A calibration service company looks after handheld pipettes for hospitals and pharmaceutical laboratories. Today a technician doses water onto a balance by hand all day, which strains the thumb and varies with the person. The company wants to build its own automated pipette calibration cabinet and place it in customers' laboratories. It should set, fill, empty and weigh single-channel pipettes unattended, with a fresh tip for each, and send the results to the customer's database.

The cabinet stands between two benches, and staff load it from two opposite sides. Air conditioning blows on it, water gets spilt, and people work beside it, so nothing inside may move while any access to the working space is open. Each loading side needs an emergency stop.

The maker is a sheet-metal and machining workshop with two fitters. It has no moulds or dies of its own, and its deburring tumbler takes nothing longer than 300 mm.

| Need | Target or limit |
|---|---|
| Volume | 12 a year |
| Installed size, doors shut | 1700 x 1400 x 2250 mm high |
| Way in | doorway 800 x 2100 mm |
| Mass | 250 kg |
| Supply | 230 V, 450 W |
| Pipettes per load | at least 8, all three sizes among them |
| Pipette bodies | 24, 28 and 34 mm, with a collar 10 mm wider and a finger hook |
| Pipette capacities | 10, 200 and 1000 µl |
| Operating knob | 15 to 18 mm, stroke to 14 mm, push 50 N, turn 0.1 Nm |
| Tip ejector button | stroke 10 mm, push 40 N |
| Tip boxes | ANSI/SLAS footprint |
| Weighing | to 0.001 mg up to 20 µl, to 0.01 mg above |
| Water weighed per load | 160 ml |

---

**What the brief asks of the structure**

The hard cases are the 800 mm doorway, a 50 N push beside a balance that reads 0.001 mg, and three body sizes under one knob drive. Twelve a year doesn't justify moulds or dies.

**1. Two like halves, joined in the room**

The stations on the deck span 979 mm from front to rear, so one rigid cabinet won't pass the door.

I split the cabinet lengthwise. In frame and front, the rear half is the front half turned by half a turn, so each side has a glass door, a rack drawer, a screen, a stop button and a service door. Three M6 screws and a dowel at each end join the halves.

**2. A bought arm on a riser**

A gantry would need long rails across the split, realigned at every site. A six-axis arm (3 kg, 500 mm) stands on one 15 mm plate that bridges the split. Its axis is 10 mm from a deck bearer's centre line.

The farthest rack place needs 439 mm from shoulder to wrist, and the links give 244 + 213 = 457 mm. Without the 120 mm riser it would need 477 mm.

Gravity torques, with the full 3 kg placed on the pipette's axis:

| Axis | Asked | Rated |
|---|---|---|
| Base | no gravity load | 54 Nm |
| Shoulder | 3 x 9.81 x 0.695 = 20.5 Nm | 54 Nm |
| Elbow | 3 x 9.81 x 0.451 = 13.3 Nm | 28 Nm |
| Wrist 1 | 3 x 9.81 x 0.238 = 7.0 Nm | 9 Nm |
| Wrist 2 | upright in use, no gravity load | 9 Nm |
| Wrist 3 | 2.9 Nm at 100 mm off its axis | 9 Nm |

The remainder must carry the arm's own links and acceleration, a sum still to be made. Wrist 1 has the least to spare.

**3. Balances joined to the cabinet only by slack cables**

Balances on the deck would feel every move of the arm. They stand on a granite slab on a welded steel stand, whose feet reach the room's floor. The 12 mm stems pass through 22 mm holes, and the evaporation traps clear the deck by 6 mm all round. Two foam-lined partitions keep out draught and heat.

The small balance weighs doses up to 20 µl and the large one the rest. The large cup holds 188 ml to the brim.

**4. Press and grip in one closed loop**

If the arm pressed the knob against a fixed post, 50 N would pass through its wrists. Instead the effector grips the body and presses the knob itself.

- **Grip:** 80 N on 120° V jaws gives 4 x 80 / (2 cos 30°) = 185 N on four rubber pads. Holding 50 N needs a friction coefficient of 0.27.
- **Jaw drive:** a 0.14 Nm stepper on a 1 mm lead gives 880 N without losses, and still 88 N at a tenth of that. The screw locks itself, so the grip stays with the motor off.
- **Plunger drive:** the same torque on a 2 mm lead gives 440 N without losses. The screw stands 62 mm behind the knob and 30 mm beside it, so the slide carries 50 x 0.062 = 3.1 Nm one way and 50 x 0.030 = 1.5 Nm the other. A load cell in this path finds the step between metering and blow-out.
- **Volume setting:** the dial stepper's 0.09 Nm falls short of 0.1 Nm. A 3:1 toothed belt raises it, and a clutch slips at 0.15 Nm.
- **Ejector:** a bought 45 N linear stepper with 12.5 mm of travel, 2.5 mm of it free.

**5. A pair of jaws for each body size**

In one fixed V, going from a 24 to a 34 mm body moves the axis by 5 / cos 30° = 5.8 mm, and the cup would miss the knob. Each size has its own printed pair, each jaw on two dowels and a magnet. The arm changes them at a slotted stand.

**6. Racks that come right out**

Five places at 54 mm pitch hang on a sloping comb. A flat collar can't hang plumb on a slope, so each place has a level printed seat. The last place is 442 mm behind the face. One 240 mm slide stage would leave it inside; two bring it 38 mm out.

**7. A light frame under a thin skin**

The frame is 30 mm slotted profile in 6063-T6, 23 lengths to a half. A welded frame would need a large fixture and machining at the joint. The skin is 5052-H32 sheet, 1.5 mm thick, with 2 mm corner covers and plinths.

Each 6 mm glass pane weighs about 17 kg, with its centre 460 mm from the hinge pins. Over hinges 776 mm apart, that is 98 N sideways at each.

**8. Supply, cables and heat**

Apart from the arm's controller, mains gear sits under a drip shield behind the front service door. The arm's cable runs inside its joints, and 24 V with RS-485 leaves the tool socket for the effector's board. At 450 W, a 150 m³/h fan gives a rise of about 9 K at free flow. A bench pushed against the left wall would cover the fan's outlet, so it must stand off; how far is to be worked out and asked of the buyer.

Coded switches on both glass doors and both drawers, and both stop buttons, act through a safety relay on the emergency-stop inputs of the arm's controller. The safeguard inputs would stop only the arm and leave its tool socket live. The emergency-stop inputs stop the arm, then cut the power to its joints and to the socket, which is the only supply of the effector's drives. The arm stays off until staff start it again at the screen.

**Making, at twelve a year**

- Frame: sawn, drilled in jigs, anodised. Slots take nuts anywhere, so few holes are needed.
- Skin, decks, racks: laser cut and folded. Blanks over 300 mm are brushed flat, as they don't fit the tumbler.
- Effector plates and carriers: milled 6061-T6, with dowels where grip and spindle must line up.
- Spacer, riser, spindle, traps and ejector foot: turned, or sawn from tube and faced.
- Jaws, seats, covers: laser-sintered PA12, which needs no mould.
- Nests: milled acetal.
- Bought: arm with controller, balances, steppers, guides, glass, hinges, latches, slides, slab, electrical gear.

**Assembly and service**

1. Bolt up each lower frame with its floor. Fit partitions, balance stand, electrical plate and controller.
2. Add decks and upper frames.
3. Level each half, join them, then level the balance stand by itself.
4. Mount stations from above, bring the arm in from the front, then lower the effector in.
5. Hang the skin, drawers and glass. Fit traps and vessels, then close the roofs.
6. For service, the balances are reached by lifting off the front panel, and the screen comes out from inside.

**Check against the brief**

- **Volume:** no made piece needs a mould or die of its own, but the two fitters' hours for 12 a year have yet to be added up.
- **Size:** met, 1502 x 1260 x 2003 mm of 1700 x 1400 x 2250 mm, over fan screws, stop buttons and roof screws.
- **Doorway:** met, 649 x 2003 mm of 800 x 2100 mm for a half, with arm, arm plate and panes off.
- **Mass:** to be tested. The budget is 197 kg, but the pieces add up to an estimated 224 kg. Both are under 250 kg.
- **Supply:** met by rating, 300 W for the arm and 100 W for the rest, 400 of 450 W before the 24 V supply's losses; draw to be measured.
- **Pipettes:** met, ten against eight: two wide, six standard, two slim. The mix is fixed by the seats.
- **Bodies and capacities:** met, with three jaw pairs, three kinds of seat and three tip boxes.
- **Knob:** stroke met at 16 mm. The drive turns with 0.15 Nm, but the 50 N push and the cup's grip on 15 and 18 mm knobs are to be tested.
- **Ejector:** stroke met with nothing to spare, 12.5 - 2.5 = 10 mm, so the height of the grip must be set to suit. Force met by rating, with only 5 N to spare; its foot is loaded off-centre, so to be tested.
- **Tip boxes:** met, nests for 127.76 x 85.48 mm, with 96 fresh tips of each size.
- **Weighing:** readability met, 0.001 and 0.01 mg; steadiness on a real floor, and under the air conditioning, to be tested.
- **Water:** met, 188 ml for 160 ml; with a cup of about 20 g that is 180 g on a 220 g balance.
- **Spilt water:** open. It can run through the gaps round the traps onto the balances, and the arm's controller has no shield under its cable's grommet. Raised rims round the holes and a second shield must be added.
- **Results:** the network lead is drawn; sending to the customer's database has to be shown.
- **Guarding:** missed as drawn. Both glass doors and both drawers have their switch, and each cuts the power to the arm and to the effector's drives. Those drives stay live until the arm has come to rest, so the stopping time, and that they stop too, are to be tested. A switch acts only once its door or drawer is open, while the arm still moves. Each needs a lock that holds until all is at rest; none is in the model yet.
- **Emergency stops:** met, one on the front of each loading side, 1430 mm high between drawer and screen. On the left wall, the front one would be round the corner and about 1.2 m from its drawer, and a bench could cover both.

Parting the halves brings a further hazard. An open glass door pulls a half standing alone forward, so the panes come out before the halves are parted. In case that is forgotten, each half's front feet stand under its front rail. The open door, about 19 kg with its centre 0.52 m in front of these feet, pulls with 19 x 9.81 x 0.52 = 97 Nm. The rest of the half, about 75 kg with its centre 0.20 m behind them, holds it with 75 x 9.81 x 0.20 = 147 Nm. An open drawer, about 5.5 kg moved 0.48 m, takes 26 Nm off that. With the feet 75 mm further back, it would be 111 Nm against 92 Nm, and the half could tip.

design.py (build123d, millimetres) builds the pieces and their assembly, and ends with product, the parts list, where each made piece names the folder of its shop programs. Its other words: bodies: what moves as one, the first standing still; joins: how the copies of a body hold; joints: a tree, each at 0 in the pose drawn; stops: copies that meet at the end of a range; couples: gears, screws, belts and cables; followers: pushed along until they touch; cables: drawn only; order: each copy with the way it comes from, and how far; show: about six seconds of the product at work; beside: lies by the product; yearly: how many are made in a year; spec: the ratings, loads, sizes and flows of such a product; drives: what moves each axis; tools: tool points with their payload. Part 1 of 5:

FILE: design.py
"""Automated pipette calibration cabinet.

Two like halves, the rear one turned half a turn, each a frame of slotted profile under folded aluminium panels, with a
glass door, a rack drawer, a screen and a service door. A bought six-axis arm stands on a riser on the deck and carries the
effector that grips a pipette, sets its volume, works its plunger and ejects its tip over two balances.
"""

import math

from build123d import *


X, Y, Z = Vector(1, 0, 0), Vector(0, 1, 0), Vector(0, 0, 1)
CUT = Mode.SUBTRACT
CLEAR = {2: 2.4, 2.5: 2.9, 3: 3.4, 4: 4.5, 5: 5.5, 6: 6.6}  # clearance holes by thread
PITCH = {2: 0.4, 2.5: 0.45, 3: 0.5, 4: 0.7, 5: 0.8, 6: 1, 12: 1.75}
CLINCH_HOLE = {4: 5.4, 5: 6.4}
CHAMFER = 0.5
EDGE_BREAK = 0.3  # on the cut edges of the panels, before folding and coating; not drawn
REAMER_ROOM = 0.6  # a blind hole is drilled so much deeper than it is reamed
DOWEL_PRESS = 0.03  # holes for m6 dowels are reamed so much under size
DOWEL_SLIP, DOWEL_SLOT = 0.03, 2  # over size where a dowel slips in; the slot for one that only clocks is so much longer than wide
SUNK_HEAD = 2.24  # ISO 10642, in diameters

# Skin. Places are those of the front half.
WIDTH, DEPTH, HEIGHT = 1500, 1200, 2000
SIDE_X, FACE_Y = WIDTH / 2, -DEPTH / 2
SKIN_Z, SILL_Z = 110, 720
LIGHT, THIN, THICK, HEAVY = 1, 1.5, 2, 3  # sheet
SKIN_TOP = HEIGHT - THIN
SEAM = 1
LIP, DEEP_LIP = 20, 62  # flanges: to stiffen, and to reach the frame
CORNER, CORNER_R, CORNER_LIP = 120, 90, 25
CORNER_X, CORNER_Y = SIDE_X - CORNER, FACE_Y + CORNER
COLUMN_X = 258
PLINTH_Z, PLINTH_IN, PLINTH_R = 16, 33, 55  # so high, it drops off its studs clear of the front feet
PLINTH_SLOT, PLINTH_SLOT_Z = (42, 6), 48
PLINTH_TAB, PLINTH_SCREW_IN, PLINTH_EAR, PLINTH_EARS_X = (100, 29), 17, (40, 30), (-400, 0, 380)
PANEL_FOOT = 28  # the front panel's lower lip
STOP_AT, STOP_THREAD, STOP_HOLE, STOP_DEPTH = (441, 1430), (22, 14), 22.3, 44  # x and z of the emergency stops, between drawer and screen, IEC 60947-5-1
HEADER_H, SILL_H, STRIP_Y = 28.5, 16, FACE_Y + 7.5
HATCH_X, HATCH_TOP, HATCH_R, HATCH_GAP = (297.5, 625), 1306, 50, 2
HATCH_Z, HATCH_LIP = SILL_Z + 3, 30
HATCH_MID = sum(HATCH_X) / 2
PULL, PULL_Z, PULL_HOLE = (92, 38), 805, (84, 30)
SCREEN, SCREEN_AT, SCREEN_R, VESA = (110, 192), (441, 1649), 5, 75
SCREEN_T, SCREEN_SOCKET = 35, 70
COLUMN_LIP_Z = (1385, 1966)
LOCK_AT, LOCK_D, LOCK_THREAD, LOCK_FLATS = (291, 413), 22, 19, 16
SERVICE_PIVOT, SERVICE_SWING = (CORNER_X - 20, FACE_Y + 9), 95
PIVOT_H, PIVOT_PIN, PIVOT_SCREWS = 29, 5, (-50, -30)
SERVICE_STOP_X, CORD_X, STRAP_X, DOOR_STUD_Y = 267, 470, 530, 11  # rubber stops, check cord and earth strap

# Glass door
GLASS_X, GLASS_Z, GLASS_T = (-CORNER_X + 2, COLUMN_X - 3), (SILL_Z + 2, 1995), 6
HINGE_Z, HINGE_H, HINGE_REACH, HINGE_D, HINGE_OUT, DOOR_SWING = (974, 1750), 84, 76, 20, 12, 120
HINGE_SCREWS, HINGE_GLASS_SCREW, SPACER = (-22, 22), 48, (25, 60)
LATCH_AT, LATCH_PLATE, LATCH_DISH, LATCH_WELL = (186, 1362), (136, 182), (124, 110), (88, 96)
LATCH_SPINDLE, LATCH_CAM_Y, LATCH_STUDS = 34, 20, [(x, z) for x in (-52, 52) for z in (-45, 45)]
GASKET, GASKET_FITTED, GASKET_Z = (130, 30, 1.2), 1, 72  # between the latch plates and the glass
BUFFER, BUFFER_Z = (20, 10), 752
GUARD_SWITCH, GUARD_SCREWS, GUARD_GAP, GUARD_POST = (36, 26, 13), 22, 3, 6

# Frame of 30 x 30 slotted profile, by centre lines
PROFILE, SLOT, SLOT_LIP, SLOT_ROOM, CORE, CORE_HOLE, WEB = 30, 8.2, 1.8, 21, 12.4, 5, 1.1
HALF = PROFILE / 2
FRONT_Y, SPLIT_Y = -550, -HALF
BOTTOM_Z, DECK_Z, HATCH_RAIL_Z, TOP_Z = SKIN_Z + THIN + HALF, SILL_Z - THIN - THICK - HALF, 1352, SKIN_TOP - THIN - HALF
POST_X, DOOR_POST_X, SPLIT_POST_X = CORNER_X + THICK + HALF, COLUMN_X + THIN + HALF, 720
CROSS_X, BEARER_X, TOOL_BEARER_X, FOOT_RAIL_X, FRONT_PROP_X, SPLIT_PROP_X = 695, 150, 600, 500, 241, 90
SPLIT_FEET_X, FOOT_THREAD, FOOT_H = (-580, 130, 640), 12, BOTTOM_Z - HALF - 4  # the front feet stand under the front rail, far enough out for a half on its own
FOOT_PLATE, FOOT_PLATE_SCREWS, FOOT_PLATE_GRIP = (70, PROFILE, 20), 50, 14
JOIN_Z, JOIN_DOWEL_Z = (400, 1000, 1700), 1100
SPACER_L = FRONT_Y - HALF - FACE_Y - THICK
END_THREAD, KEY_HOLE = 18, 10.5  # M6 in the cores, and the way for its head through the lips
FLOOR_TOP, DECK_TOP = BOTTOM_Z + HALF + LIGHT, DECK_Z + HALF + THICK

# Where the panels are screwed to the slots
FRONT_SCREWS_X, COLUMN_SCREWS_X, SIDE_SCREWS_Y = (-520, -190, 190), (340, 570), (-400, -110)
CORNER_SCREWS_Z, SEAM_SCREWS_Z, SEAM_SCREW_IN = (250, 600, 1000, 1450, 1900), (400, 1050, 1700), 15
JAMB_SCREWS_Z, DOOR_SWITCH_Z = [z for z in range(742, 1800, 150) if abs(z - HATCH_RAIL_Z) > PROFILE], 1942
DECK_SCREWS = [(-600, SPLIT_Y), (-300, SPLIT_Y), (300, SPLIT_Y), (560, FRONT_Y)]
FLOOR_SCREWS = [(x, y) for x in (-CROSS_X, CROSS_X) for y in (-280,)] + [(-350, FRONT_Y), (-350, SPLIT_Y)]

# Drawer and rack
SLIDE, SLIDE_X, SLIDE_Y, SLIDE_STAGE = (36, 500, 19), (HATCH_MID - 70, HATCH_MID + 70), -305, 240  # two stages bring the last place out
SLIDE_FIXED_Y, SLIDE_MOVING_Y = (-200, 0, 200), (-90, 40, 170)
TRAY_Z, TRAY_TOP, TRAY_Y = DECK_TOP + SLIDE[2], 786, (FACE_Y + 5, -33)
TRAY_STUDS, TRAY_EAR = [(FACE_Y + 18, z) for z in (755, 955)], (45, 24, 967)  # the ears that hold the hatch: root, tip and height
RACK_X, RACK_Y, RACK_L, RACK_LIP, RACK_FOOT = 450, -266, 324, 26, 100
PAN, PAN_TOP, RACK_STAY = (220, RACK_L + 2 * THIN), 820, (-15, 808)  # where the pan's end walls stay the rack
COMB_TIP_X, UPPER_COMB, LOWER_COMB, LOWER_COMB_L = 385, (1110, 56), (972, 45), 276  # combs: height of the root, slope
RACK_PLACES, RACK_PITCH, RACK_PIPETTE_X, NOTCH_PLAY, LOWER_NOTCH = 5, 54, 401, 2, 16
RACK_HANG_Z, SEAT_W, SEAT_RIM, SEAT_WALL, SEAT_CLEAR = 1208, 53, 3, 5, 0.6  # the level seats under the pipettes' collars
SEAT_SCREW, SEAT_SCREW_X, SEAT_SCREW_PITCH, SEAT_PILOT = (2.9, 9.5), 9, 45, (2.2, 9)
DRAWER_SWITCH_X = HATCH_MID

# Stations on the deck and in the lower bay, in the cabinet's coordinates
ARM_AT, ARM_PLATE, ARM_PLATE_AT, ARM_PLATE_Y = (160, 60), (400, 260, 15), (30, 55), (-60, 170)
RISER_D, RISER_WALL, RISER_H, RISER_THREAD, RISER_PIN = 125, 15, 120, 13, 13  # so high, the arm reaches the far place of both racks
ARM_CABLE_AT, SENSOR_CABLE_AT = (100, 250), (-105, -300)
GROMMETS = {"Grommet": (25, 19, THICK), "Small grommet": (10, 4.5, THICK), "Arm grommet": (50, 12, THICK), "Wall grommet": (25, 19, LIGHT)}  # hole, bore and sheet
BALANCES_X, BALANCE_Y, TRAP_Y, BALANCE, BALANCE_TOP, BALANCE_FOOT = (-260, -400), -250, -170, (120, 280, 100), 700, (20, 10)
PANS, TRAP_WELLS = (26, 75), (40, 80)  # of the six-digit and of the five-digit balance
TRAP_H, TRAP_WALL, TRAP_MOAT, TRAP_LID, TRAP_MOUTH, TRAP_GAP = 62, 4, (12, 24), 6, 14, 6
STAND_AT, STAND_SPAN, STAND_TUBE, STAND_WALL, STAND_CAP = (sum(BALANCES_X) / 2, BALANCE_Y), 260, 25, 2, 3
STAND_LEG_Z, STAND_STEM, STAND_HEXAGON_Z, STAND_HOLE = 185, 215, 152, 22  # the legs begin above the cabinet's floor, and only the feet's stems pass through it
SLAB, SLAB_PAD, SLAB_SEAT = (290, 310, 30), 6, 3
STAND_TOP = BALANCE_TOP - BALANCE[2] - BALANCE_FOOT[1] + SLAB_SEAT - SLAB[2] - SLAB_PAD
NEST_T, NEST_FLOOR, NEST_RIM, NEST_EAR = 10, 3, 6, 16
BASIN_AT, BASIN = (-270, -410), (120, 90, 45)
PROBE_AT, PROBE_BRACKET, PROBE_D = (BASIN_AT[0] - 35, BASIN_AT[1]), (30, 16), 4  # the bracket's width and lips
AIR_SENSOR_AT, AIR_SENSOR, AIR_SENSOR_PITCH = (-105, -230), (30, 50, 24), 64
WASTE_AT, WASTE = (20, 400), (160, 120, 110)
TIP_BOXES_AT, TIP_BOX, TIP_BOX_R, TIP_NEST_R, TIP_PITCH = [(x, 450) for x in (260, 440, 620)], (127.76, 85.48), 3.18, 2.5, 9  # ANSI/SLAS 1 and 4
TIPS = {"Small tip box": (10, 40, 4, 6), "Tip box": (200, 55, 5.8, 8), "Large tip box": (1000, 80, 7.2, 8.8)}  # microlitres, the box's height, the cone, the tip's rim
STRIPPER_AT, STRIPPER, STRIPPER_STEP, STRIPPER_PLAY = (WASTE_AT[0], WASTE_AT[1] + 78), (80, 135, 60), 10, 0.4  # width, height, reach
TOOL_STAND_AT, TOOL_STAND, TOOL_STAND_FOOT, TOOL_STAND_TAB, TOOL_PITCH = (TOOL_BEARER_X - 18, 205), (300, 160, 110), 34, (50, 28), 100  # length, height, the gussets' depth
CAMERA_X, CAMERA_DROP, CAMERA_BRACKET_W, CAMERA_SCREW_PITCH = 400, 170, 110, 20
CONTROLLER, CONTROLLER_AT, CONTROLLER_LUGS_X, PENDANT, PENDANT_AT = (460, 450, 255), (60, 282), (-40, 160), (300, 230, 45), (0, 360)
PANEL_X, PANEL_SCREWS_X = (270, 650), (310, 610)
PANEL_MID = sum(PANEL_X) / 2
DIN_RAIL_Z, DIN_RAIL_L, DIN_SCREWS_X, COMPUTER_Z, COMPUTER = 540, 350, (-165, 165), 300, (180, 120, 55)
EARTH_POINTS, DECK_EARTH_AT = [(300, 420), (560, 420), (600, 420), (285, 620)], (240, -70)  # one each for the mains, the two frames and the front deck
SHIELD_X, SHIELD_Z, SHIELD, SHIELD_SLOPE = (275, 640), 660, (130, 26), 10  # reach and height
BAY_X, FOAM_T, BAY_SCREWS_Z, BAY_SCREWS_Y = BEARER_X - HALF, 10, (200, 420, 640), (-450, -120)  # the walls of the balances' own bay
BAY_CABLES_AT = (-100, 450)  # y and z in the cross wall
MAINS_AT, GLAND, PLUG_AT, PLUG_D, FRAME_EARTH_Z = (330, -110), 16, (-100, 595), 36, 200
NETWORK_AT, NETWORK_PLUG_AT, NETWORK_PLUG, NETWORK_BOOT = (PANEL_MID - 15, -150), (590, PLUG_AT[1]), (11.7, 8, 22), (14, 12, 20)  # RJ45, IEC 60603-7
GLANDS_AT = (MAINS_AT, NETWORK_AT)
FAN, FAN_HOLES, FAN_WAY, FAN_AT = (120, 120, 25), 105, 114, (-260, 560)  # y and z in the rear half's coordinates
VENTS_AT, VENT, VENT_PITCH, VENT_COUNT = [(x, -280) for x in (-600, -400)], (90, 6), 10, 20  # in the rear half's coordinates

# Arm, UR3e class
BASE_HEIGHT, UPPER_ARM, FOREARM, SHOULDER_OFFSET, FOREARM_OFFSET, WRIST_OFFSET, WRIST_2, WRIST_3 = 152, 244, 213, 120, 27, 131, 85, 92
JOINT = {"Large": (45, 62), "Medium": (38, 52), "Small": (31.5, 48)}  # housing radius, and from the limb's axis to the output face
UPPER_TUBE, FORE_TUBE, UPPER_SOCKET, FORE_SOCKET = 66, 54, 66, 52
ARM_BASE_D, ARM_BOLT_CIRCLE, ARM_PIN, ARM_PIN_DEPTH = 128, 110, 5, 8
FLANGE_CIRCLE, FLANGE_RECESS, FLANGE_PIN = 50, 31.5, 6  # ISO 9409-1-50-4-M6
TOOL_SOCKET, TOOL_PLUG = (-22, 38.5, 0), (10.5, 20)  # M8 x 1; the angled plug's bend and length
GEAR_RATIO = 100
ELBOW_RANGE = 160  # 360 by its data sheet, but here wrist and shoulder meet
TOOL_SPACER, TOOL_SPACER_BORE, TOOL_SPACER_FLOOR = 60, 24, 8  # so long, wrist 2 stays 17 degrees or more from its singular place at both racks
PARKED = ((550, 200), 1370, 15)  # where the pipette stands, the flange's height and its heading

# Effector: x out of the tool spacer, z along the pipette
BACK_T, BACK_W, BACK_Z = 8, 92, (-66, 176)
PIPETTE_X, GRIP_Z, JAW_Y, JAW_FACE = 86, -48, 28, 54
JAW_RANGE = (-3, 14)  # under 0 the pads give, so that the motor sets the grip and not the stop
CARRIER_W, CARRIER_H, JAW_SCREW_X, JAW_CARRIAGE_Y = 14, 32, 32, 8
JAW_ROOT, JAW_GROOVE, JAW_DOWEL, JAW_DOWELS_Z, MAGNET, PAD, PAD_SQUEEZE = (12, 18), (4, 3.6, 2), 5, (-10, 10), (10, 3), (10, 26, 3), 0.3
JAW_DOWEL_HOLE, JAW_V, JAW_BACK = (JAW_DOWEL + 0.1, 20), 120, 6
FAMILIES = {"Jaw": 28, "Slim jaw": 24, "Wide jaw": 34}  # the pipette body that each tool grips
RAIL, CARRIAGE, CARRIAGE_HOLES, RAIL_STOP, RAIL_SCREWS = (9, 6.5), (40, 20, 10), (16, 15), 4, (-20, 0, 20)  # MGN9H
NEMA_11, NEMA_11_HOLES, NEMA_11_PILOT, NEMA_8, NEMA_8_HOLES, NEMA_8_PILOT = 28, 23, 22, 20, 16, 15
LEAD_D, LEADS, NUT_D, NUT_FLANGE, NUT_HOLES = 5, {"jaw": 1, "plunger": 2}, 10, (22, 3), 16  # the jaw's screw locks itself, and keeps the grip with its driver off
PLUNGER_RANGE, PLUNGER_CARRIAGE_Z, PLUNGER_AT, PLUNGER_BRACKET_Z = (-16, 14), 88, (24, -30), 165
HEAD_Z, HEAD_T, HEAD_BOSS, HEAD_SLIDE_T, HEAD_W = 108, 6, (29, 6), 7, 34
HEAD_SLIDE_X = BACK_T + CARRIAGE[2]
BEARING, BEARING_PRESS, KEEPER_CIRCLE, KEEPER = (8, 16, 5), 0.01, 23, (3.2, 9, 0.8)  # 688, kept in by two wide washers
BELT_PITCH, BELT_TEETH, BELT_W, PULLEY_TEETH = 2, 76, 6, (16, 48)  # GT2
PULLEY_D = [n * BELT_PITCH / math.pi for n in PULLEY_TEETH]
BELT_SPARE = BELT_TEETH * BELT_PITCH - math.pi * sum(PULLEY_D) / 2
BELT_CENTRES = (BELT_SPARE + math.sqrt(BELT_SPARE**2 - 2 * (PULLEY_D[1] - PULLEY_D[0]) ** 2)) / 4
DIAL_MOTOR_X, BELT_Z = PIPETTE_X - BELT_CENTRES, HEAD_Z + HEAD_T + 12
BELT_SET, MOTOR_SLOT = 2, 3  # the dial motor slides so far to tension the belt
CELL, CELL_X, CELL_HOLES = (47, 12, 6), 63.5, [(x, y) for x in (-20, 20) for y in (-3, 3)]
NUT_PLATE_T = 4
KNOB, KNOB_TOP, COLLAR, COLLAR_Z, TIP_Z = (16, 12), 78, (38, 6), 34, -248
HOOK_W, HOOK_DROP = 14, 9  # the pipette's finger hook
CUP, CUP_BORE, CUP_RIBS, CUP_HOLDER, SPINDLE_TOP = (23, 6, 3), 20, (12, 1.6, 13.6), (26, 12), BELT_Z + 6  # ribs: count, width, circle of their tips
EJECTOR_Y, EJECTOR_Z, EJECTOR_GAP, BUTTON_STROKE, BUTTON_TOP, EJECTOR_FOOT = 30, 80, 2.5, 10, 55, (28, 8)
EJECTOR_TRAVEL, EJECTOR_THREAD, SENSOR_GAP, SENSOR_W = EJECTOR_GAP + BUTTON_STROKE, 7, 1.5, 7.5
BRACKET_T = 10
BOARD, BOARD_Z, BOARD_HOLES, BOARD_POST = (84, 116, 1.6), 104, [(y, z) for y in (-37, 37) for z in (-53, 53)], 8
BOARD_R, BOARD_SCREW_HOLE, COVER_H, COVER_WALL = 2, 3.2, 34, 2
WIRE_HOLE, WIRE_HOLE_AT, TOOL_CABLE_Z = 15, (26, 140), 70
PLUGS = {"tool": (0, -52), "jaw": (-30, -6), "plunger": (-10, -6), "dial": (10, -6), "ejector": (30, -6), "load cell": (20, 52), "plunger home": (-4, 52), "jaw home": (-20, 52), "dial encoder": (-30, 14), "plunger encoder": (-30, 22)}  # on the board


# ---------------------------------------------------------------- features


def both(size):
    return (-size / 2, size / 2)


def grid(a, b):
    return [(u, v) for u in both(a) for v in both(b)]


def level(points, z):
    return [(x, y, z) for x, y in points]


def circle_points(d, angles):
    return [(d / 2 * math.cos(math.radians(a)), d / 2 * math.sin(math.radians(a))) for a in angles]


def block(x, y, z, mode=Mode.ADD):
    with Locations((sum(x) / 2, sum(y) / 2, sum(z) / 2)):
        Box(*(abs(b - a) for a, b in (x, y, z)), mode=mode)


def rounds(points, way, d, length, mode=Mode.ADD):
    with Locations(*(Plane(origin=point, z_dir=way) for point in points)):
        Cylinder(d / 2, length, align=(Align.CENTER, Align.CENTER, Align.MIN), mode=mode)


def holes(points, way, d, depth):
    rounds(points, way, d, depth, CUT)


def lead_ins(points, way, d, size=0.4):
    """Chamfers the mouths of holes."""
    with Locations(*(Plane(origin=point, z_dir=way) for point in points)):
        Cone(d / 2 + size, d / 2, size, align=(Align.CENTER, Align.CENTER, Align.MIN), mode=CUT)


def tapped(points, way, d, depth):
    """Blind threads, drilled three pitches deeper."""
    holes(points, way, d, depth)
    holes(points, way, d - PITCH[d], depth + 3 * PITCH[d])


def pad(plane, size, amount, r=0, at=(0, 0), mode=Mode.ADD):
    """A rectangle with round corners, extruded from a plane."""
    with BuildSketch(plane) as sketch:
        with Locations(at):
            RectangleRounded(*size[:2], r) if r else Rectangle(*size[:2])
    extrude(sketch.sketch, amount=amount, dir=plane.z_dir, mode=mode)


def outline(plane, points, amount, mode=Mode.ADD):
    """A polygon, extruded from a plane; a point's third number is its corner radius."""
    with BuildSketch(plane) as sketch:
        Polygon(*(point[:2] for point in points), align=None)
        for u, v, r in (point for point in points if len(point) > 2):
            fillet(sketch.vertices().sort_by_distance((u, v, 0))[0], r)
    extrude(sketch.sketch, amount=amount, dir=plane.z_dir, mode=mode)


def turned(points, mode=Mode.ADD):
    """A profile of (radius, z), revolved about z; a point's third number is its corner radius."""
    with BuildSketch(Plane.XZ) as sketch:
        Polygon(*(point[:2] for point in points), align=None)
        for u, v, r in (point for point in points if len(point) > 2):
            fillet(sketch.vertices().sort_by_distance((u, v, 0))[0], r)
    revolve(sketch.sketch, Axis.Z, mode=mode)


def dowel_slot(plane, u, d, depth):
    """A slot along the plane's x, at u from the fit that centres the piece: its flanks take the dowel, and its length the scatter."""
    with BuildSketch(plane) as sketch:
        with Locations((u, 0)):
            SlotCenterToCenter(DOWEL_SLOT, d + DOWEL_SLIP)
    extrude(sketch.sketch, amount=depth, dir=plane.z_dir, mode=CUT)


def ring(r, z, mode=Mode.ADD):
    turned([(r[0], z[0]), (r[1], z[0]), (r[1], z[1]), (r[0], z[1])], mode)


def hexagon(flats, z, mode=Mode.ADD):
    outline(Plane.XY.offset(z[0]), circle_points(flats / math.cos(math.pi / 6), range(0, 360, 60)), z[1] - z[0], mode)


def flange(a, b, out, turn, depth, t, relief=(0, 0), angle=90, r=None):
    """Folds a sheet's edge from a to b (on its outer face) toward turn. out points off the sheet; relief: slots at a and b."""
    a, b, r, bent = Vector(a), Vector(b), r or t, math.radians(angle)
    if (b - a).dot(out.cross(turn)) < 0:
        a, b, relief = b, a, relief[::-1]
    plane, length, back = Plane(a, x_dir=out, z_dir=out.cross(turn)), (b - a).length, (r + t) * math.tan(bent / 2)
    outline(plane, [(-back, 0), (0, 0), (0, t), (-back, t)], length, CUT)
    for start, width in ((-relief[0], relief[0]), (length, relief[1])):
        if width:
            outline(plane.offset(start), [(-back - 1, 0), (0, 0), (0, t), (-back - 1, t)], width, CUT)
    arc = lambda radius, part: (-back + radius * math.sin(bent * part), r + t - radius * math.cos(bent * part))
    tip = lambda radius: (arc(radius, 1)[0] + (depth - back) * math.cos(bent), arc(radius, 1)[1] + (depth - back) * math.sin(bent))
    with BuildSketch(plane) as section:
        with BuildLine():
            ThreePointArc(arc(r + t, 0), arc(r + t, 0.5), arc(r + t, 1))
            Polyline(arc(r + t, 1), tip(r + t), tip(r), arc(r, 1))
            ThreePointArc(arc(r, 1), arc(r, 0.5), arc(r, 0))
            Line(arc(r, 0), arc(r + t, 0))
        make_face()
    extrude(section.sketch, amount=length, dir=plane.z_dir)


def tray(plane, u, v, t, left=0, right=0, bottom=0, top=0):
    """A sheet on a plane, with flanges of these depths folded toward the plane's normal and notched corners."""
    at, notch = lambda a, b: plane.from_local_coords((a, b)), 2 * t + 1
    outline(plane, [(u[0], v[0]), (u[1], v[0]), (u[1], v[1]), (u[0], v[1])], t)
    low, high, first, last = (notch * bool(depth) for depth in (bottom, top, left, right))
    for depth, a, way in ((left, u[0], -1), (right, u[1], 1)):
        if depth:
            flange(at(a, v[0] + low), at(a, v[1] - high), plane.x_dir * way, plane.z_dir, depth, t, (low, high))
    for depth, b, way in ((bottom, v[0], -1), (top, v[1], 1)):
        if depth:
            flange(at(u[0] + first, b), at(u[1] - last, b), plane.y_dir * way, plane.z_dir, depth, t, (first, last))


def folded_strip(plane, points, t, length):
    """A strip of thickness t, extruded from a plane: points are the corners of its outer face, turning left by right angles, with their outer radii."""
    corners = [Vector(*point[:2]) for point in points]
    lefts = [Z.cross((b - a).normalized()) * t for a, b in zip(corners, corners[1:])]
    shifts = [lefts[0], *(a + b for a, b in zip(lefts, lefts[1:])), lefts[-1]]
    inner = [((c + s).X, (c + s).Y, *(r - t for r in point[2:])) for c, s, point in zip(corners, shifts, points)]
    outline(plane, [*points, *inner[::-1]], length)


FACE = Plane((0, 0, 0), x_dir=Z, z_dir=Y)  # a front panel's outer face, seen from the front: u up, v to the right


# ---------------------------------------------------------------- standard parts

CAP_HEAD = {2: (3.8, 1.5), 2.5: (4.5, 2), 3: (5.5, 2.5), 4: (7, 3), 5: (8.5, 4), 6: (10, 5)}  # head and key
BUTTON_HEAD = {3: (5.7, 1.65, 2), 4: (7.6, 2.2, 2.5), 5: (9.5, 2.75, 3), 6: (10.5, 3.3, 4)}


def make_cap_screw(d, length):
    head, key = CAP_HEAD[d]
    with BuildPart() as screw:
        turned([(0, -length), (0.39 * d, -length), (d / 2, 0.11 * d - length), (d / 2, 0), (head / 2, 0), (head / 2, 0.9 * d), (0.45 * head, d), (0, d)])
        hexagon(key, (0.45 * d, d), CUT)
    return screw.part


def make_button_screw(d, length):
    head, high, key = BUTTON_HEAD[d]
    with BuildPart() as screw:
        turned([(0, -length), (0.39 * d, -length), (d / 2, 0.11 * d - length), (d / 2, 0), (head / 2, 0), (head / 2, 0.15 * high), (0.39 * head, 0.68 * high), (0.22 * head, high), (0, high)])
        hexagon(key, (0.4 * high, high), CUT)
    return screw.part


def make_sunk_screw(d, length):
    head = SUNK_HEAD * d / 2
    with BuildPart() as screw:
        turned([(0, -length), (0.39 * d, -length), (d / 2, 0.11 * d - length), (d / 2, d / 2 - head), (head, 0), (0, 0)])
        hexagon(BUTTON_HEAD[d][2], (-0.44 * d, 0), CUT)
    return screw.part


def make_set_screw(d, length):
    with BuildPart() as screw:
        turned([(0, -length), (0.39 * d, -length), (d / 2, 0.11 * d - length), (d / 2, 0), (0, 0)])
        hexagon(d / 2, (-d / 2, 0), CUT)
    return screw.part


def make_tapping_screw(d, length):
    with BuildPart() as screw:
        turned([(0, -length), (d / 2, d / 2 - length), (d / 2, 0), (0.95 * d, 0), (0.95 * d, 2.4, 1.5), (0, 2.4)])
        for size in ((3, 0.7), (0.7, 3)):
            pad(Plane.XY.offset(1), size, 1.4, mode=CUT)
    return screw.part


def make_nut(d, flats, high):
    with BuildPart() as nut:
        hexagon(flats, (0, high))
        holes([(0, 0, 0)], Z, d, high)
    return nut.part


def make_ring(bore, outside, high):
    """Washers, magnets, pads and bearing rings."""
    with BuildPart() as part:
        ring((bore / 2, outside / 2), (0, high))
    return part.part


def make_dowel(d, length):
    with BuildPart() as pin:
        turned([(0, 0), (0.4 * d, 0), (d / 2, d / 10), (d / 2, length - d / 10), (0.4 * d, length), (0, length)])
    return pin.part


def make_clinch_nut(d):
    body = {4: 7.9, 5: 8.7}[d]
    with BuildPart() as nut:
        turned([(d / 2, -0.9), (CLINCH_HOLE[d] / 2, -0.9), (CLINCH_HOLE[d] / 2, 0), (body / 2, 0), (body / 2, 2), (d / 2, 2)])
    return nut.part


def make_stud(d, length):
    with BuildPart() as stud:
        turned([(0, 0), (d / 2, 0), (d / 2, length - 0.12 * d), (0.38 * d, length), (0, length)])
    return stud.part


def make_slot_nut():
    """z = 0 is the profile's face, x runs along the slot. Its sprung ball bears on the slot's floor, and keeps it where it is put."""
    with BuildPart() as nut:
        block(both(16), both(13), (-SLOT_LIP - 4, -SLOT_LIP))
        block(both(16), both(SLOT - 0.4), (-SLOT_LIP, -0.5))
        holes([(0, 0, 0)], -Z, 5, 6)
        with Locations((5.5, 0, CORE / 2 - HALF + 2)):
            Sphere(2)
    return nut.part


def make_levelling_foot(high, hexagon_z):
    with BuildPart() as foot:
        turned([(0, 0), (18, 0), (18, 4), (10, 10), (FOOT_THREAD / 2, 10), (FOOT_THREAD / 2, high), (0, high)])
        hexagon(17, (hexagon_z, hexagon_z + 8))
    return foot.part


def make_foot_plate():
    """z = 0 is the profile's face."""
    with BuildPart() as plate:
        pad(Plane.XY, FOOT_PLATE, -FOOT_PLATE[2], 3)
        holes([(0, 0, 0)], -Z, FOOT_THREAD, FOOT_PLATE[2])
        holes([(x, 0, 0) for x in both(FOOT_PLATE_SCREWS)], -Z, CLEAR[5], FOOT_PLATE[2])
        holes([(x, 0, -FOOT_PLATE_GRIP) for x in both(FOOT_PLATE_SCREWS)], -Z, 10, FOOT_PLATE[2])
    return plate.part


def make_gland():
    with BuildPart() as gland:
        turned([(0, -8), (GLAND / 2, -8), (GLAND / 2, 0), (7.6, 0), (7.6, 5.5), (10.6, 5.5), (10.6, 19), (7.6, 25), (0, 25)])
        hexagon(19, (0, 3.5))
        holes([(0, 0, -8)], Z, 8, 33)
    return gland.part


def make_grommet(name):
    """z = 0 is the sheet's upper face."""
    hole, bore, t = GROMMETS[name]
    r = hole / 2
    with BuildPart() as grommet:
        turned([(bore / 2, 2), (r + 2, 2), (r + 2, 0), (r, 0), (r, -t), (r + 1, -t), (r + 1, -t - 1.5), (bore / 2, -t - 1.5)])
    return grommet.part


# ---------------------------------------------------------------- frame


def profile_section():
    """Corners of the slotted profile's outline."""
    lip, room, core = HALF - SLOT_LIP, SLOT_ROOM / 2, CORE / 2
    slot = [(SLOT / 2, HALF), (SLOT / 2, lip), (room, lip), (room, room + WEB), (core - WEB, core)]
    side = [(HALF - 1, HALF), *slot, *((-u, v) for u, v in slot[::-1]), (1 - HALF, HALF)]
    return [(u * c - v * s, u * s + v * c) for c, s in ((1, 0), (0, 1), (-1, 0), (0, -1)) for u, v in side]


ACROSS = {"X": Plane.YZ, "Y": Plane.ZX, "Z": Plane.XY}
POST_SPAN, CROSS_SPAN = (BOTTOM_Z + HALF, TOP_Z - HALF), (FRONT_Y + HALF, SPLIT_Y - HALF)
FRONT_SPAN, SPLIT_SPAN = both(2 * CROSS_X + PROFILE), both(2 * SPLIT_POST_X + PROFILE)
CROSSES, BEARERS, FOOT_RAILS = both(2 * CROSS_X), both(2 * BEARER_X), both(2 * FOOT_RAIL_X)
DECK_BEARERS = (-TOOL_BEARER_X, *BEARERS)
HINGE_SCREWS_Z = [z + dz for z in HINGE_Z for dz in HINGE_SCREWS]


def profile(axis, span, seats=(), taps=(), pins=(), ends=True):
    """A length of profile. seats: (side of the head, places) for M6 screws through the core; taps and pins: (side, size, places); ends: tapped M6."""
    plane = ACROSS[axis]
    along = plane.z_dir
    with BuildPart() as member:
        outline(plane.offset(span[0]), profile_section(), span[1] - span[0])
        holes([along * span[0]], along, CORE_HOLE, span[1] - span[0])
        if ends:
            holes([along * span[0]], along, 6, END_THREAD)
            holes([along * span[1]], -along, 6, END_THREAD)
        for side, spots in seats:
            holes([along * s + side * HALF for s in spots], -side, CLEAR[6], PROFILE)
            holes([along * s + side * HALF for s in spots], -side, KEY_HOLE, SLOT_LIP + 1)
        for side, d, spots in (*taps, *pins):
            holes([along * s + side * HALF for s in spots], -side, d, PROFILE)
    return member.part


MEMBERS = {
    "Bottom front rail": dict(axis="X", span=FRONT_SPAN, seats=[(-Y, CROSSES + FOOT_RAILS), (-Z, (-POST_X, POST_X, FRONT_PROP_X))], ends=False),
    "Bottom split rail": dict(axis="X", span=SPLIT_SPAN, seats=[(Y, CROSSES + FOOT_RAILS), (-Z, (-SPLIT_POST_X, SPLIT_POST_X, SPLIT_PROP_X))], ends=False),
    "Top front rail": dict(axis="X", span=FRONT_SPAN, seats=[(-Y, CROSSES), (Z, (-POST_X, POST_X, DOOR_POST_X))], ends=False),
    "Top split rail": dict(axis="X", span=SPLIT_SPAN, seats=[(Y, CROSSES), (Z, (-SPLIT_POST_X, SPLIT_POST_X))], ends=False),
    "Deck front rail": dict(axis="X", span=both(2 * POST_X - PROFILE), seats=[(-Y, DECK_BEARERS), (Z, (FRONT_PROP_X,)), (-Z, (DOOR_POST_X,))]),
    "Deck split rail": dict(axis="X", span=both(2 * SPLIT_POST_X - PROFILE), seats=[(Y, DECK_BEARERS), (Z, (SPLIT_PROP_X,))]),
    "Hatch rail": dict(axis="X", span=(DOOR_POST_X + HALF, POST_X - HALF)),
    "Cross rail": dict(axis="Y", span=CROSS_SPAN),
    "Hinge post": dict(axis="Z", span=POST_SPAN, seats=[(-X, (DECK_Z,)), (Y, HINGE_SCREWS_Z)]),
    "Drawer post": dict(axis="Z", span=POST_SPAN, seats=[(X, (DECK_Z, HATCH_RAIL_Z))]),
    "Door post": dict(axis="Z", span=(DECK_Z + HALF, TOP_Z - HALF), seats=[(-X, (HATCH_RAIL_Z,))]),
    "Left split post": dict(axis="Z", span=POST_SPAN, seats=[(-X, (DECK_Z,))], taps=[(Y, 6, JOIN_Z)], pins=[(Y, 6.1, (JOIN_DOWEL_Z,))]),
    "Right split post": dict(axis="Z", span=POST_SPAN, seats=[(X, (DECK_Z,)), (-Y, JOIN_Z)], pins=[(Y, 6 - DOWEL_PRESS, (JOIN_DOWEL_Z,))]),
    "Deck strut": dict(axis="Z", span=(BOTTOM_Z + HALF, DECK_Z - HALF)),
}


def make_bottom_front_rail():
    return profile(**MEMBERS["Bottom front rail"])


def make_bottom_split_rail():
    return profile(**MEMBERS["Bottom split rail"])


def make_top_front_rail():
    return profile(**MEMBERS["Top front rail"])


def make_top_split_rail():
    return profile(**MEMBERS["Top split rail"])


def make_deck_front_rail():
    return profile(**MEMBERS["Deck front rail"])


def make_deck_split_rail():
    return profile(**MEMBERS["Deck split rail"])


def make_hatch_rail():
    return profile(**MEMBERS["Hatch rail"])


def make_cross_rail():
    return profile(**MEMBERS["Cross rail"])


def make_hinge_post():
    return profile(**MEMBERS["Hinge post"])


def make_drawer_post():
    return profile(**MEMBERS["Drawer post"])


def make_door_post():
    return profile(**MEMBERS["Door post"])


def make_left_split_post():
    return profile(**MEMBERS["Left split post"])


def make_right_split_post():
    return profile(**MEMBERS["Right split post"])


def make_deck_strut():
    return profile(**MEMBERS["Deck strut"])


def make_hinge_spacer():
    """Bridges the post's slot, and carries the door's weight from the corner cover to the post; z = 0 is on the post."""
    with BuildPart() as spacer:
        pad(Plane.XY, SPACER, SPACER_L)
        holes([(0, y, 0) for y in HINGE_SCREWS], Z, CLEAR[6], SPACER_L)
        holes([(0, 0, 0)], Z, CLEAR[5], SPACER_L)
        lead_ins([(0, 0, SPACER_L)], -Z, CLEAR[5], (5 * SUNK_HEAD - CLEAR[5]) / 2)
    return spacer.part


# ---------------------------------------------------------------- skin; front panels have their face at y = 0

SLOT_IN = FRONT_Y - FACE_Y  # from a front panel's face to the slot behind it


def corner_cover(way):
    """Its origin is the cabinet's sharp corner; way is the x direction along the front."""
    plane = Plane((0, 0, SKIN_Z), x_dir=X, z_dir=Z) if way > 0 else Plane((0, 0, SKIN_TOP), x_dir=-X, z_dir=-Z)
    edge = 2 * THICK
    folded_strip(plane, [(CORNER_LIP, CORNER), (0, CORNER, edge), (0, 0, CORNER_R), (CORNER, 0, edge), (CORNER, DEEP_LIP)], THICK, SKIN_TOP - SKIN_Z)
    for z in (BOTTOM_Z, DECK_Z, TOP_Z) + (HATCH_RAIL_Z,) * (way < 0):
        pad(Plane((way * (CORNER - THICK), 0, 0), x_dir=Y, z_dir=X * way), (2 * HALF + 4, PROFILE + 8), THICK, 2, (SLOT_IN, way * z), CUT)
    holes([(way * CORNER, SLOT_IN, z) for z in CORNER_SCREWS_Z], -X * way, CLEAR[6], THICK)
    holes([(way * SEAM_SCREW_IN, CORNER, z) for z in SEAM_SCREWS_Z], -Y, CLINCH_HOLE[5], THICK)


def make_hinge_corner():
    with BuildPart() as cover:
        corner_cover(1)
        holes([(SIDE_X - POST_X, 0, z) for z in HINGE_SCREWS_Z], Y, CLEAR[6], THICK)
    return cover.part


def make_drawer_corner():
    with BuildPart() as cover:
        corner_cover(-1)
        holes([(-CORNER, SLOT_IN, FRAME_EARTH_Z)], X, CLEAR[6], THICK)
    return cover.part


def side_panel(way):
    """Its face is at x = 0, and way is the x direction into the cabinet."""
    plane, rear = Plane((0, 0, 0), x_dir=Y * way, z_dir=X * way), SIDE_X - SPLIT_POST_X - HALF - 1
    reach = SIDE_X - CROSS_X
    span, lips = ((CORNER_Y, -SEAM / 4), (CORNER_LIP, rear)) if way > 0 else ((SEAM / 4, -CORNER_Y), (rear, CORNER_LIP))
    tray(plane, span, (SKIN_Z, SKIN_TOP), THIN, *lips, reach + 12, reach + 12)
    for z in (SKIN_Z, SKIN_TOP - THIN):
        holes([(way * reach, y, z) for y in SIDE_SCREWS_Y], Z, CLEAR[6], THIN)
        block((way * (SIDE_X - SPLIT_POST_X - 8), way * (reach + 12)), (-PROFILE, 0), (z, z + THIN), CUT)
    holes([(way * SEAM_SCREW_IN, CORNER_Y, z) for z in SEAM_SCREWS_Z], Y, CLEAR[6], THIN)
    holes([(way * PLINTH_SCREW_IN, y, SKIN_Z) for y in SIDE_SCREWS_Y], Z, CLINCH_HOLE[5], THIN)
    block((0, way * rear), (-2 * THIN - 1, 0), (SILL_Z - THICK, SILL_Z), CUT)  # the narrow lip is folded in two lengths


def make_left_side_panel():
    with BuildPart() as panel:
        side_panel(1)
    return panel.part


def make_right_side_panel():
    with BuildPart() as panel:
        side_panel(-1)
    return panel.part


FAN_SCREWS = [(FAN_AT[0] + y, FAN_AT[1] + z) for y, z in grid(FAN_HOLES, FAN_HOLES)]


def make_fan_panel():
    """The rear half of the cabinet's left side, where the warm air leaves."""
    with BuildPart() as panel:
        side_panel(-1)
        for d, spots in ((FAN_WAY, [FAN_AT]), (CLEAR[4], FAN_SCREWS)):
            holes([(0, y, z) for y, z in spots], -X, d, THIN)
    return panel.part


def make_stop_button():
    """z = 0 is the panel's outer face. Its stroke is left out"""
    r, length = STOP_THREAD[0] / 2, STOP_THREAD[1]
    with BuildPart() as button:
        turned([(0, -length), (r, -length), (r, 0), (15, 0), (15, 10), (11, 10), (11, 17), (20, 19), (20, 30, 7), (0, 30)])
    return button.part


def make_stop_contacts():
    """Its collar is the button's nut; z = 0 is the panel's inner face."""
    with BuildPart() as contacts:
        ring((STOP_THREAD[0] / 2, 15), (0, STOP_THREAD[1]))
        pad(Plane.XY.offset(STOP_THREAD[1]), (30, 30), STOP_DEPTH - STOP_THREAD[1], 2)
    return contacts.part


def make_front_panel():
    """It stands on three studs in the plinth, and lifts off for the balances once the sill's screws are out."""
    with BuildPart() as panel:
        tray(FACE, (SKIN_Z, SILL_Z), (SEAM - CORNER_X, COLUMN_X - 2 * SEAM), THIN, PANEL_FOOT, DEEP_LIP, LIP, LIP)
        holes([(x, PLINTH_SCREW_IN, SKIN_Z) for x in FRONT_SCREWS_X], Z, CLEAR[4], THIN)
        holes([(x, SLOT_IN, SILL_Z - THIN) for x in FRONT_SCREWS_X], Z, CLEAR[6], THIN)
    return panel.part


DOOR_SWITCH_SCREWS = [DOOR_SWITCH_Z + z for z in both(GUARD_SCREWS)]


def make_column_panel():
    right, notch, foot = CORNER_X, 2 * THIN + 1, SILL_Z
    jamb, lintel = HATCH_X[0] - HATCH_GAP, HATCH_TOP + HATCH_GAP
    with BuildPart() as panel:
        outline(FACE, [(foot, COLUMN_X), (SKIN_TOP, COLUMN_X), (SKIN_TOP, right), (lintel, right), (lintel, jamb, HATCH_R + HATCH_GAP), (foot, jamb)], THIN)
        flange((COLUMN_X, 0, foot), (COLUMN_X, 0, SKIN_TOP - notch), -X, Y, DEEP_LIP, THIN, (0, notch))
        flange((COLUMN_X + notch, 0, SKIN_TOP), (right - notch, 0, SKIN_TOP), Z, Y, DEEP_LIP, THIN, (notch, notch))
        flange((right, 0, COLUMN_LIP_Z[0]), (right, 0, COLUMN_LIP_Z[1]), X, Y, DEEP_LIP, THIN, (THICK, THICK))
        block((COLUMN_X, COLUMN_X + THIN), (SLOT_IN - HALF - 1, DEEP_LIP), (TOP_Z - HALF - 1, SKIN_TOP), CUT)
        pad(FACE, (SCREEN[1] + 1, SCREEN[0] + 1), THIN, SCREEN_R + 0.5, SCREEN_AT[::-1], CUT)
        holes([(STOP_AT[0], 0, STOP_AT[1])], Y, STOP_HOLE, THIN)
        pad(Plane.YZ.offset(COLUMN_X), (9, 90), THIN, 2, (LATCH_CAM_Y + 4, LATCH_AT[1]), CUT)  # keep for the latch's cam
        holes([(COLUMN_X, SLOT_IN, z) for z in JAMB_SCREWS_Z + DOOR_SWITCH_SCREWS], X, CLEAR[6], THIN)
        holes([(right, SLOT_IN, z) for z in CORNER_SCREWS_Z if z > COLUMN_LIP_Z[0]], -X, CLEAR[6], THIN)
        holes([(x, SLOT_IN, SKIN_TOP) for x in COLUMN_SCREWS_X], -Z, CLEAR[6], THIN)
    return panel.part


LINER_Z = (HATCH_RAIL_Z + HALF + 2, TOP_Z - HALF - 2)
LINER_SCREWS = [(x, z) for x in (DOOR_POST_X, POST_X) for z in (LINER_Z[0] + 50, LINER_Z[1] - 90)]
SCREEN_SCREWS = [(SCREEN_AT[0] + x, SCREEN_AT[1] + z) for x, z in grid(VESA, VESA)]  # VESA 75


def make_column_liner():
    """Closes the column, and comes out with the screen from inside; y = 0 is on the posts."""
    with BuildPart() as liner:
        block((DOOR_POST_X - HALF + 2, POST_X + HALF - 2), (0, THIN), LINER_Z)
        holes([(x, 0, z) for x, z in LINER_SCREWS], Y, CLEAR[6], THIN)
        holes([(x, 0, z) for x, z in SCREEN_SCREWS], Y, CLEAR[4], THIN)
        holes([(SCREEN_AT[0], 0, SCREEN_AT[1] - SCREEN_SOCKET)], Y, GROMMETS["Grommet"][0], THIN)
    return liner.part


def door_strip(high, way):
    """An angle behind the glass; z = 0 is its outer face on the frame, and way the z direction of its upright leg."""
    x = (SEAM - CORNER_X, COLUMN_X - 2 * SEAM)
    block(x, (STRIP_Y - FACE_Y, DEEP_LIP), (0, way * THIN))
    flange((x[0], STRIP_Y - FACE_Y, 0), (x[1], STRIP_Y - FACE_Y, 0), -Y, Z * way, high, THIN)
    holes([(u, SLOT_IN, 0) for u in FRONT_SCREWS_X], Z * way, CLEAR[5], THIN)


def make_header():
    with BuildPart() as strip:
        door_strip(HEADER_H, -1)
    return strip.part


def make_sill_strip():
    with BuildPart() as strip:
        door_strip(SILL_H, 1)
    return strip.part


ROOF_SCREWS = [(x, FRONT_Y) for x in FRONT_SCREWS_X + COLUMN_SCREWS_X] + [(x, y) for x in CROSSES for y in SIDE_SCREWS_Y]
SKIRT_SCREWS = [(x, y) for x in CROSSES for y in SIDE_SCREWS_Y]
PLINTH_STUDS = [(x, FACE_Y + PLINTH_SCREW_IN) for x in FRONT_SCREWS_X]
PLINTH_SCREWS = [(x, y) for x in both(WIDTH - 2 * PLINTH_SCREW_IN) for y in SIDE_SCREWS_Y]


def make_roof():
    x, y, r = SIDE_X - SEAM, FACE_Y + SEAM, CORNER_R - SEAM
    with BuildPart() as roof:
        outline(Plane.XY, [(-x, -SEAM / 4), (-x, y, r), (x, y, r), (x, -SEAM / 4)], THIN)
        holes([(*at, 0) for at in ROOF_SCREWS], Z, CLEAR[6], THIN)
    return roof.part


def make_plinth():
    """Its ears are screwed to the front of the frame, and its tabs stand outward under the panels; it slides off to free the feet."""
    x, y, end = SIDE_X - PLINTH_IN, FACE_Y + PLINTH_IN, -SEAM / 4
    with BuildPart() as plinth:
        folded_strip(Plane.XY.offset(PLINTH_Z), [(-x, end), (-x, y, PLINTH_R), (x, y, PLINTH_R), (x, end)], THICK, SKIN_Z - PLINTH_Z)
        for u in PLINTH_EARS_X:
            pad(FACE.offset(y), (2 * PLINTH_EAR[1], PLINTH_EAR[0]), THICK, 5, (SKIN_Z, u))
        for u, v in PLINTH_STUDS + PLINTH_SCREWS:
            edge, along, outward = (Vector(u, y + THICK, SKIN_Z), X, -Y) if v < y else (Vector(math.copysign(x - THICK, u), v, SKIN_Z), Y, X * math.copysign(1, u))
            flange(edge - along * PLINTH_TAB[0] / 2, edge + along * PLINTH_TAB[0] / 2, Z, outward, PLINTH_TAB[1], THICK, (THICK, THICK))
        holes([(u, y, BOTTOM_Z) for u in PLINTH_EARS_X], Y, CLEAR[6], THICK)
        holes(level(PLINTH_STUDS, SKIN_Z), -Z, 4, THICK)
        holes(level(PLINTH_SCREWS, SKIN_Z), -Z, CLEAR[6], THICK)
        pad(Plane.YZ.offset(-x), (2 * PLINTH_SLOT[0], PLINTH_SLOT[1]), 2 * x, 2, (0, PLINTH_SLOT_Z), CUT)
    return plinth.part

# ---------------------------------------------------------------- floors and decks

STAND_LEGS = [(STAND_AT[0] + x, STAND_AT[1] + y) for x, y in grid(STAND_SPAN, STAND_SPAN)]
CONTROLLER_SCREWS = [(x, -y) for x in CONTROLLER_LUGS_X for y in (SPLIT_Y, FRONT_Y)]
ARM_PLATE_SCREWS = [(x, y) for x in BEARERS for y in ARM_PLATE_Y]


def turned_round(points):
    """The cabinet's places in the rear half's coordinates."""
    return [(-x, -y) for x, y in points]


def post_notches(spots, t):
    for at in spots:
        pad(Plane.XY, (PROFILE + 3, PROFILE + 3), t, 1, at, CUT)


def floor():
    block(FRONT_SPAN, (FRONT_Y - HALF, -SEAM), (0, LIGHT))
    post_notches([(-POST_X, FRONT_Y), (POST_X, FRONT_Y), (FRONT_PROP_X, FRONT_Y), (SPLIT_PROP_X, SPLIT_Y), (-SPLIT_POST_X, SPLIT_Y), (SPLIT_POST_X, SPLIT_Y)], LIGHT)
    for way in (-1, 1):
        block((way * (CORNER_X - 4), way * POST_X), (FRONT_Y - HALF, FRONT_Y + HALF + 1.5), (0, LIGHT), CUT)
    holes([(*at, 0) for at in FLOOR_SCREWS], Z, CLEAR[6], LIGHT)


def make_front_floor():
    with BuildPart() as sheet:
        floor()
        holes(level(STAND_LEGS, 0), Z, STAND_HOLE, LIGHT)
        holes([(x, SPLIT_Y, 0) for x in PANEL_SCREWS_X] + [(BEARER_X, FRONT_Y, 0)], Z, CLEAR[6], LIGHT)
        holes(level(GLANDS_AT, 0), Z, GLAND + 0.5, LIGHT)
    return sheet.part


def make_rear_floor():
    """Air comes in on one side of the controller, and the fan blows it out through the panel on the other."""
    with BuildPart() as sheet:
        floor()
        holes([(*at, 0) for at in turned_round(CONTROLLER_SCREWS)], Z, CLEAR[6], LIGHT)
        with BuildSketch():
            with Locations(VENTS_AT), GridLocations(0, VENT_PITCH, 1, VENT_COUNT):
                RectangleRounded(*VENT, 2)
        extrude(amount=LIGHT, mode=CUT)
    return sheet.part


def trap_d(well):
    return well + 2 * (TRAP_MOAT[0] + 2 * TRAP_WALL)


def nest_screws(at, size):
    return [(at[0] + x, at[1]) for x in both(size[0] + 2 * NEST_RIM + NEST_EAR)]


BRACKET_SCREWS, BRACKET_FOOT = [(x, 22) for x in both(22)], 40
STRIPPER_SCREWS = [(STRIPPER_AT[0] + x, STRIPPER_AT[1] + y) for x, y in BRACKET_SCREWS]
TOOL_FOOT_SCREWS = [(TOOL_BEARER_X, TOOL_STAND_AT[1] + y) for y in both(TOOL_STAND[0] - 70)]
TOOL_TAB_SCREWS = [(TOOL_STAND_AT[0] + TOOL_STAND[2] - TOOL_STAND_TAB[0] / 2, TOOL_STAND_AT[1] + y) for y in both(TOOL_STAND[0] + TOOL_STAND_TAB[1])]
AIR_SENSOR_SCREWS = [(AIR_SENSOR_AT[0], AIR_SENSOR_AT[1] + y) for y in both(AIR_SENSOR_PITCH)]
FRONT_DECK_NUTS = nest_screws(BASIN_AT, BASIN) + AIR_SENSOR_SCREWS
REAR_DECK_NUTS = turned_round(nest_screws(WASTE_AT, WASTE) + [screw for at in TIP_BOXES_AT for screw in nest_screws(at, TIP_BOX)] + STRIPPER_SCREWS + TOOL_TAB_SCREWS)
SLIDE_SCREWS = [(x, SLIDE_Y + y) for x in SLIDE_X for y in SLIDE_FIXED_Y]
SWITCH_WIRE_AT = (PANEL_X[1] + 30, SPLIT_Y - 33)  # beside the mains gear and not over it, in a grommet that the cable fills
DRAWER_SWITCH_SCREWS = [(DRAWER_SWITCH_X + x, SPLIT_Y) for x in both(GUARD_SCREWS)]
FRONT_GROMMETS = [("Grommet", SENSOR_CABLE_AT), ("Small grommet", SWITCH_WIRE_AT)]
REAR_GROMMETS = [("Arm grommet", *turned_round([ARM_CABLE_AT])), ("Small grommet", SWITCH_WIRE_AT)]


def deck(nuts, grommets, plate_screws):
    front, wall, split = FRONT_Y - HALF, SIDE_X - 3, SPLIT_Y - HALF - 3
    right = [(CORNER_X - 1, front), (CORNER_X - 1, front + PROFILE + 2), (SIDE_X - CORNER_LIP - 3, front + PROFILE + 2), (SIDE_X - CORNER_LIP - 3, CORNER_Y + 6), (wall, CORNER_Y + 6), (wall, split), (SPLIT_POST_X - HALF - 2, split), (SPLIT_POST_X - HALF - 2, -SEAM / 4)]
    outline(Plane.XY, right + [(-x, y) for x, y in right[::-1]], THICK)
    for way in (-1, 1):
        flange((way * wall, CORNER_Y + 6, THICK), (way * wall, split, THICK), X * way, -Z, LIP, THICK)
    post_notches([(DOOR_POST_X, FRONT_Y)], THICK)
    holes([(*at, 0) for at in DECK_SCREWS + [(x, FRONT_Y) for x in FRONT_SCREWS_X] + plate_screws + DRAWER_SWITCH_SCREWS], Z, CLEAR[6], THICK)
    holes([(*at, 0) for at in SLIDE_SCREWS], Z, CLEAR[4], THICK)
    holes([(*at, 0) for at in nuts], Z, CLINCH_HOLE[4], THICK)
    for name, at in grommets:
        holes([(*at, 0)], Z, GROMMETS[name][0], THICK)


def make_front_deck():
    with BuildPart() as sheet:
        deck(FRONT_DECK_NUTS, FRONT_GROMMETS, [at for at in ARM_PLATE_SCREWS if at[1] < 0])
        holes([(*DECK_EARTH_AT, 0)], Z, 4, THICK)
        for x, well in zip(BALANCES_X, TRAP_WELLS):
            holes([(x, TRAP_Y, 0)], Z, trap_d(well) + 2 * TRAP_GAP, THICK)
    return sheet.part


def make_rear_deck():
    with BuildPart() as sheet:
        deck(REAR_DECK_NUTS, REAR_GROMMETS, turned_round([at for at in ARM_PLATE_SCREWS if at[1] > 0] + TOOL_FOOT_SCREWS))
    return sheet.part


# ---------------------------------------------------------------- glass door

HINGE_AT = (-POST_X, FACE_Y - HINGE_OUT)
GLASS_SCREWS = [(HINGE_AT[0] + HINGE_GLASS_SCREW, z) for z in HINGE_SCREWS_Z]
HINGE_LUG = 6
GLASS_NOTCH_R = 8  # toughened glass takes no inside corner tighter than its thickness


def make_glass():
    with BuildPart() as pane:
        block(GLASS_X, (0, GLASS_T), GLASS_Z)
        holes([(x, 0, z) for x, z in GLASS_SCREWS], Y, 10, GLASS_T)
        pad(FACE, (LATCH_DISH[1] - 6, LATCH_DISH[0] + 30), GLASS_T, GLASS_NOTCH_R, (LATCH_AT[1], LATCH_AT[0] + 20), CUT)
    return pane.part


def sector(r, angles, z, mode=Mode.ADD):
    with BuildSketch(Plane.XZ.rotated((0, 0, angles[0]))) as section:
        Polygon((r[0], z[0]), (r[1], z[0]), (r[1], z[1]), (r[0], z[1]), align=None)
    revolve(section.sketch, Axis.Z, angles[1] - angles[0], mode=mode)


def make_hinge_barrel():
    """Its pin is the z axis; the keys on its ends stop the door."""
    high = HINGE_H / 2 - HINGE_LUG - 0.1
    with BuildPart() as barrel:
        ring((0, HINGE_D / 2 - 0.5), (-high, high))
        block(both(15), (0, HINGE_OUT), (-high, high))
        ring((0, 3), both(HINGE_H - 3))
        sector((5, 8), (0, 30), both(HINGE_H - 7))
        holes([(0, HINGE_OUT, z) for z in HINGE_SCREWS], -Y, 6, 12)
    return barrel.part


def make_hinge_leaf():
    r, edge = HINGE_D / 2, GLASS_X[0] - HINGE_AT[0] - 1
    with BuildPart() as leaf:
        outline(Plane.XY.offset(-HINGE_H / 2), [(0, -r), (edge + 8, -r, 20), (HINGE_REACH, 0, 9), (HINGE_REACH, HINGE_OUT), (edge, HINGE_OUT), (edge, r), (0, r)], HINGE_H)
        ring((0, r), both(HINGE_H))
        block((-r, r + 0.5), (-r, HINGE_OUT), both(HINGE_H - 2 * HINGE_LUG), CUT)
        ring((0, 3.04), both(HINGE_H - 2.8), CUT)
        sector((4.8, 8.2), (0, 30 + DOOR_SWING), both(HINGE_H - 6.6), CUT)
        holes([(HINGE_GLASS_SCREW, HINGE_OUT, z) for z in HINGE_SCREWS], -Y, 6, 11)
    return leaf.part


def make_hinge_counter_plate():
    with BuildPart() as plate:
        pad(FACE, (HINGE_H - 4, 48), 5, 4)
        holes([(0, 0, z) for z in HINGE_SCREWS], Y, CLEAR[6], 5)
    return plate.part


def make_latch_plate():
    with BuildPart() as plate:
        pad(FACE, LATCH_PLATE[::-1], THICK, 10)
        pad(FACE, (LATCH_WELL[1] + 1, LATCH_WELL[0] + 1), THICK, 5.5, (0, 0), CUT)
        holes([(x, 0, z) for x, z in LATCH_STUDS], Y, CLEAR[4], THICK)
    return plate.part


def make_latch_gasket():
    with BuildPart() as gasket:
        pad(FACE, (GASKET[1], GASKET[0]), GASKET[2])
    return gasket.part


def make_latch_dish():
    """Folding T-handle latch; y = 0 is the glass's outer face."""
    rim, floor_y = -THICK - GASKET_FITTED, 12
    with BuildPart() as dish:
        pad(FACE.offset(rim - 4), LATCH_DISH[::-1], 4, 12)
        chamfer(dish.faces().sort_by(Axis.Y)[0].edges(), 3)
        pad(FACE.offset(rim), LATCH_WELL[::-1], floor_y + 2 - rim, 5)
        pad(FACE.offset(rim - 4), (LATCH_WELL[1] - 4, 52), floor_y - rim + 4, 4, (0, -9), CUT)
        pad(FACE.offset(rim - 4), (17, 30), floor_y - rim + 4, 0, (0, LATCH_SPINDLE - 22), CUT)
        rounds([(LATCH_SPINDLE, floor_y, 0)], Y, 19, LATCH_CAM_Y - floor_y - 0.1)
        holes([(LATCH_SPINDLE, rim - 4, 0)], Y, 17, floor_y - rim + 4)
        holes([(LATCH_SPINDLE, floor_y, 0)], Y, 12.08, LATCH_CAM_Y)
        rounds([(-51, rim - 4, 0)], -Y, 13, 1)
        block((-51.7, -50.3), (rim - 5, rim - 2), both(7), CUT)
        rounds([(x, rim, z) for x, z in LATCH_STUDS], Y, 4, 16)
    return dish.part
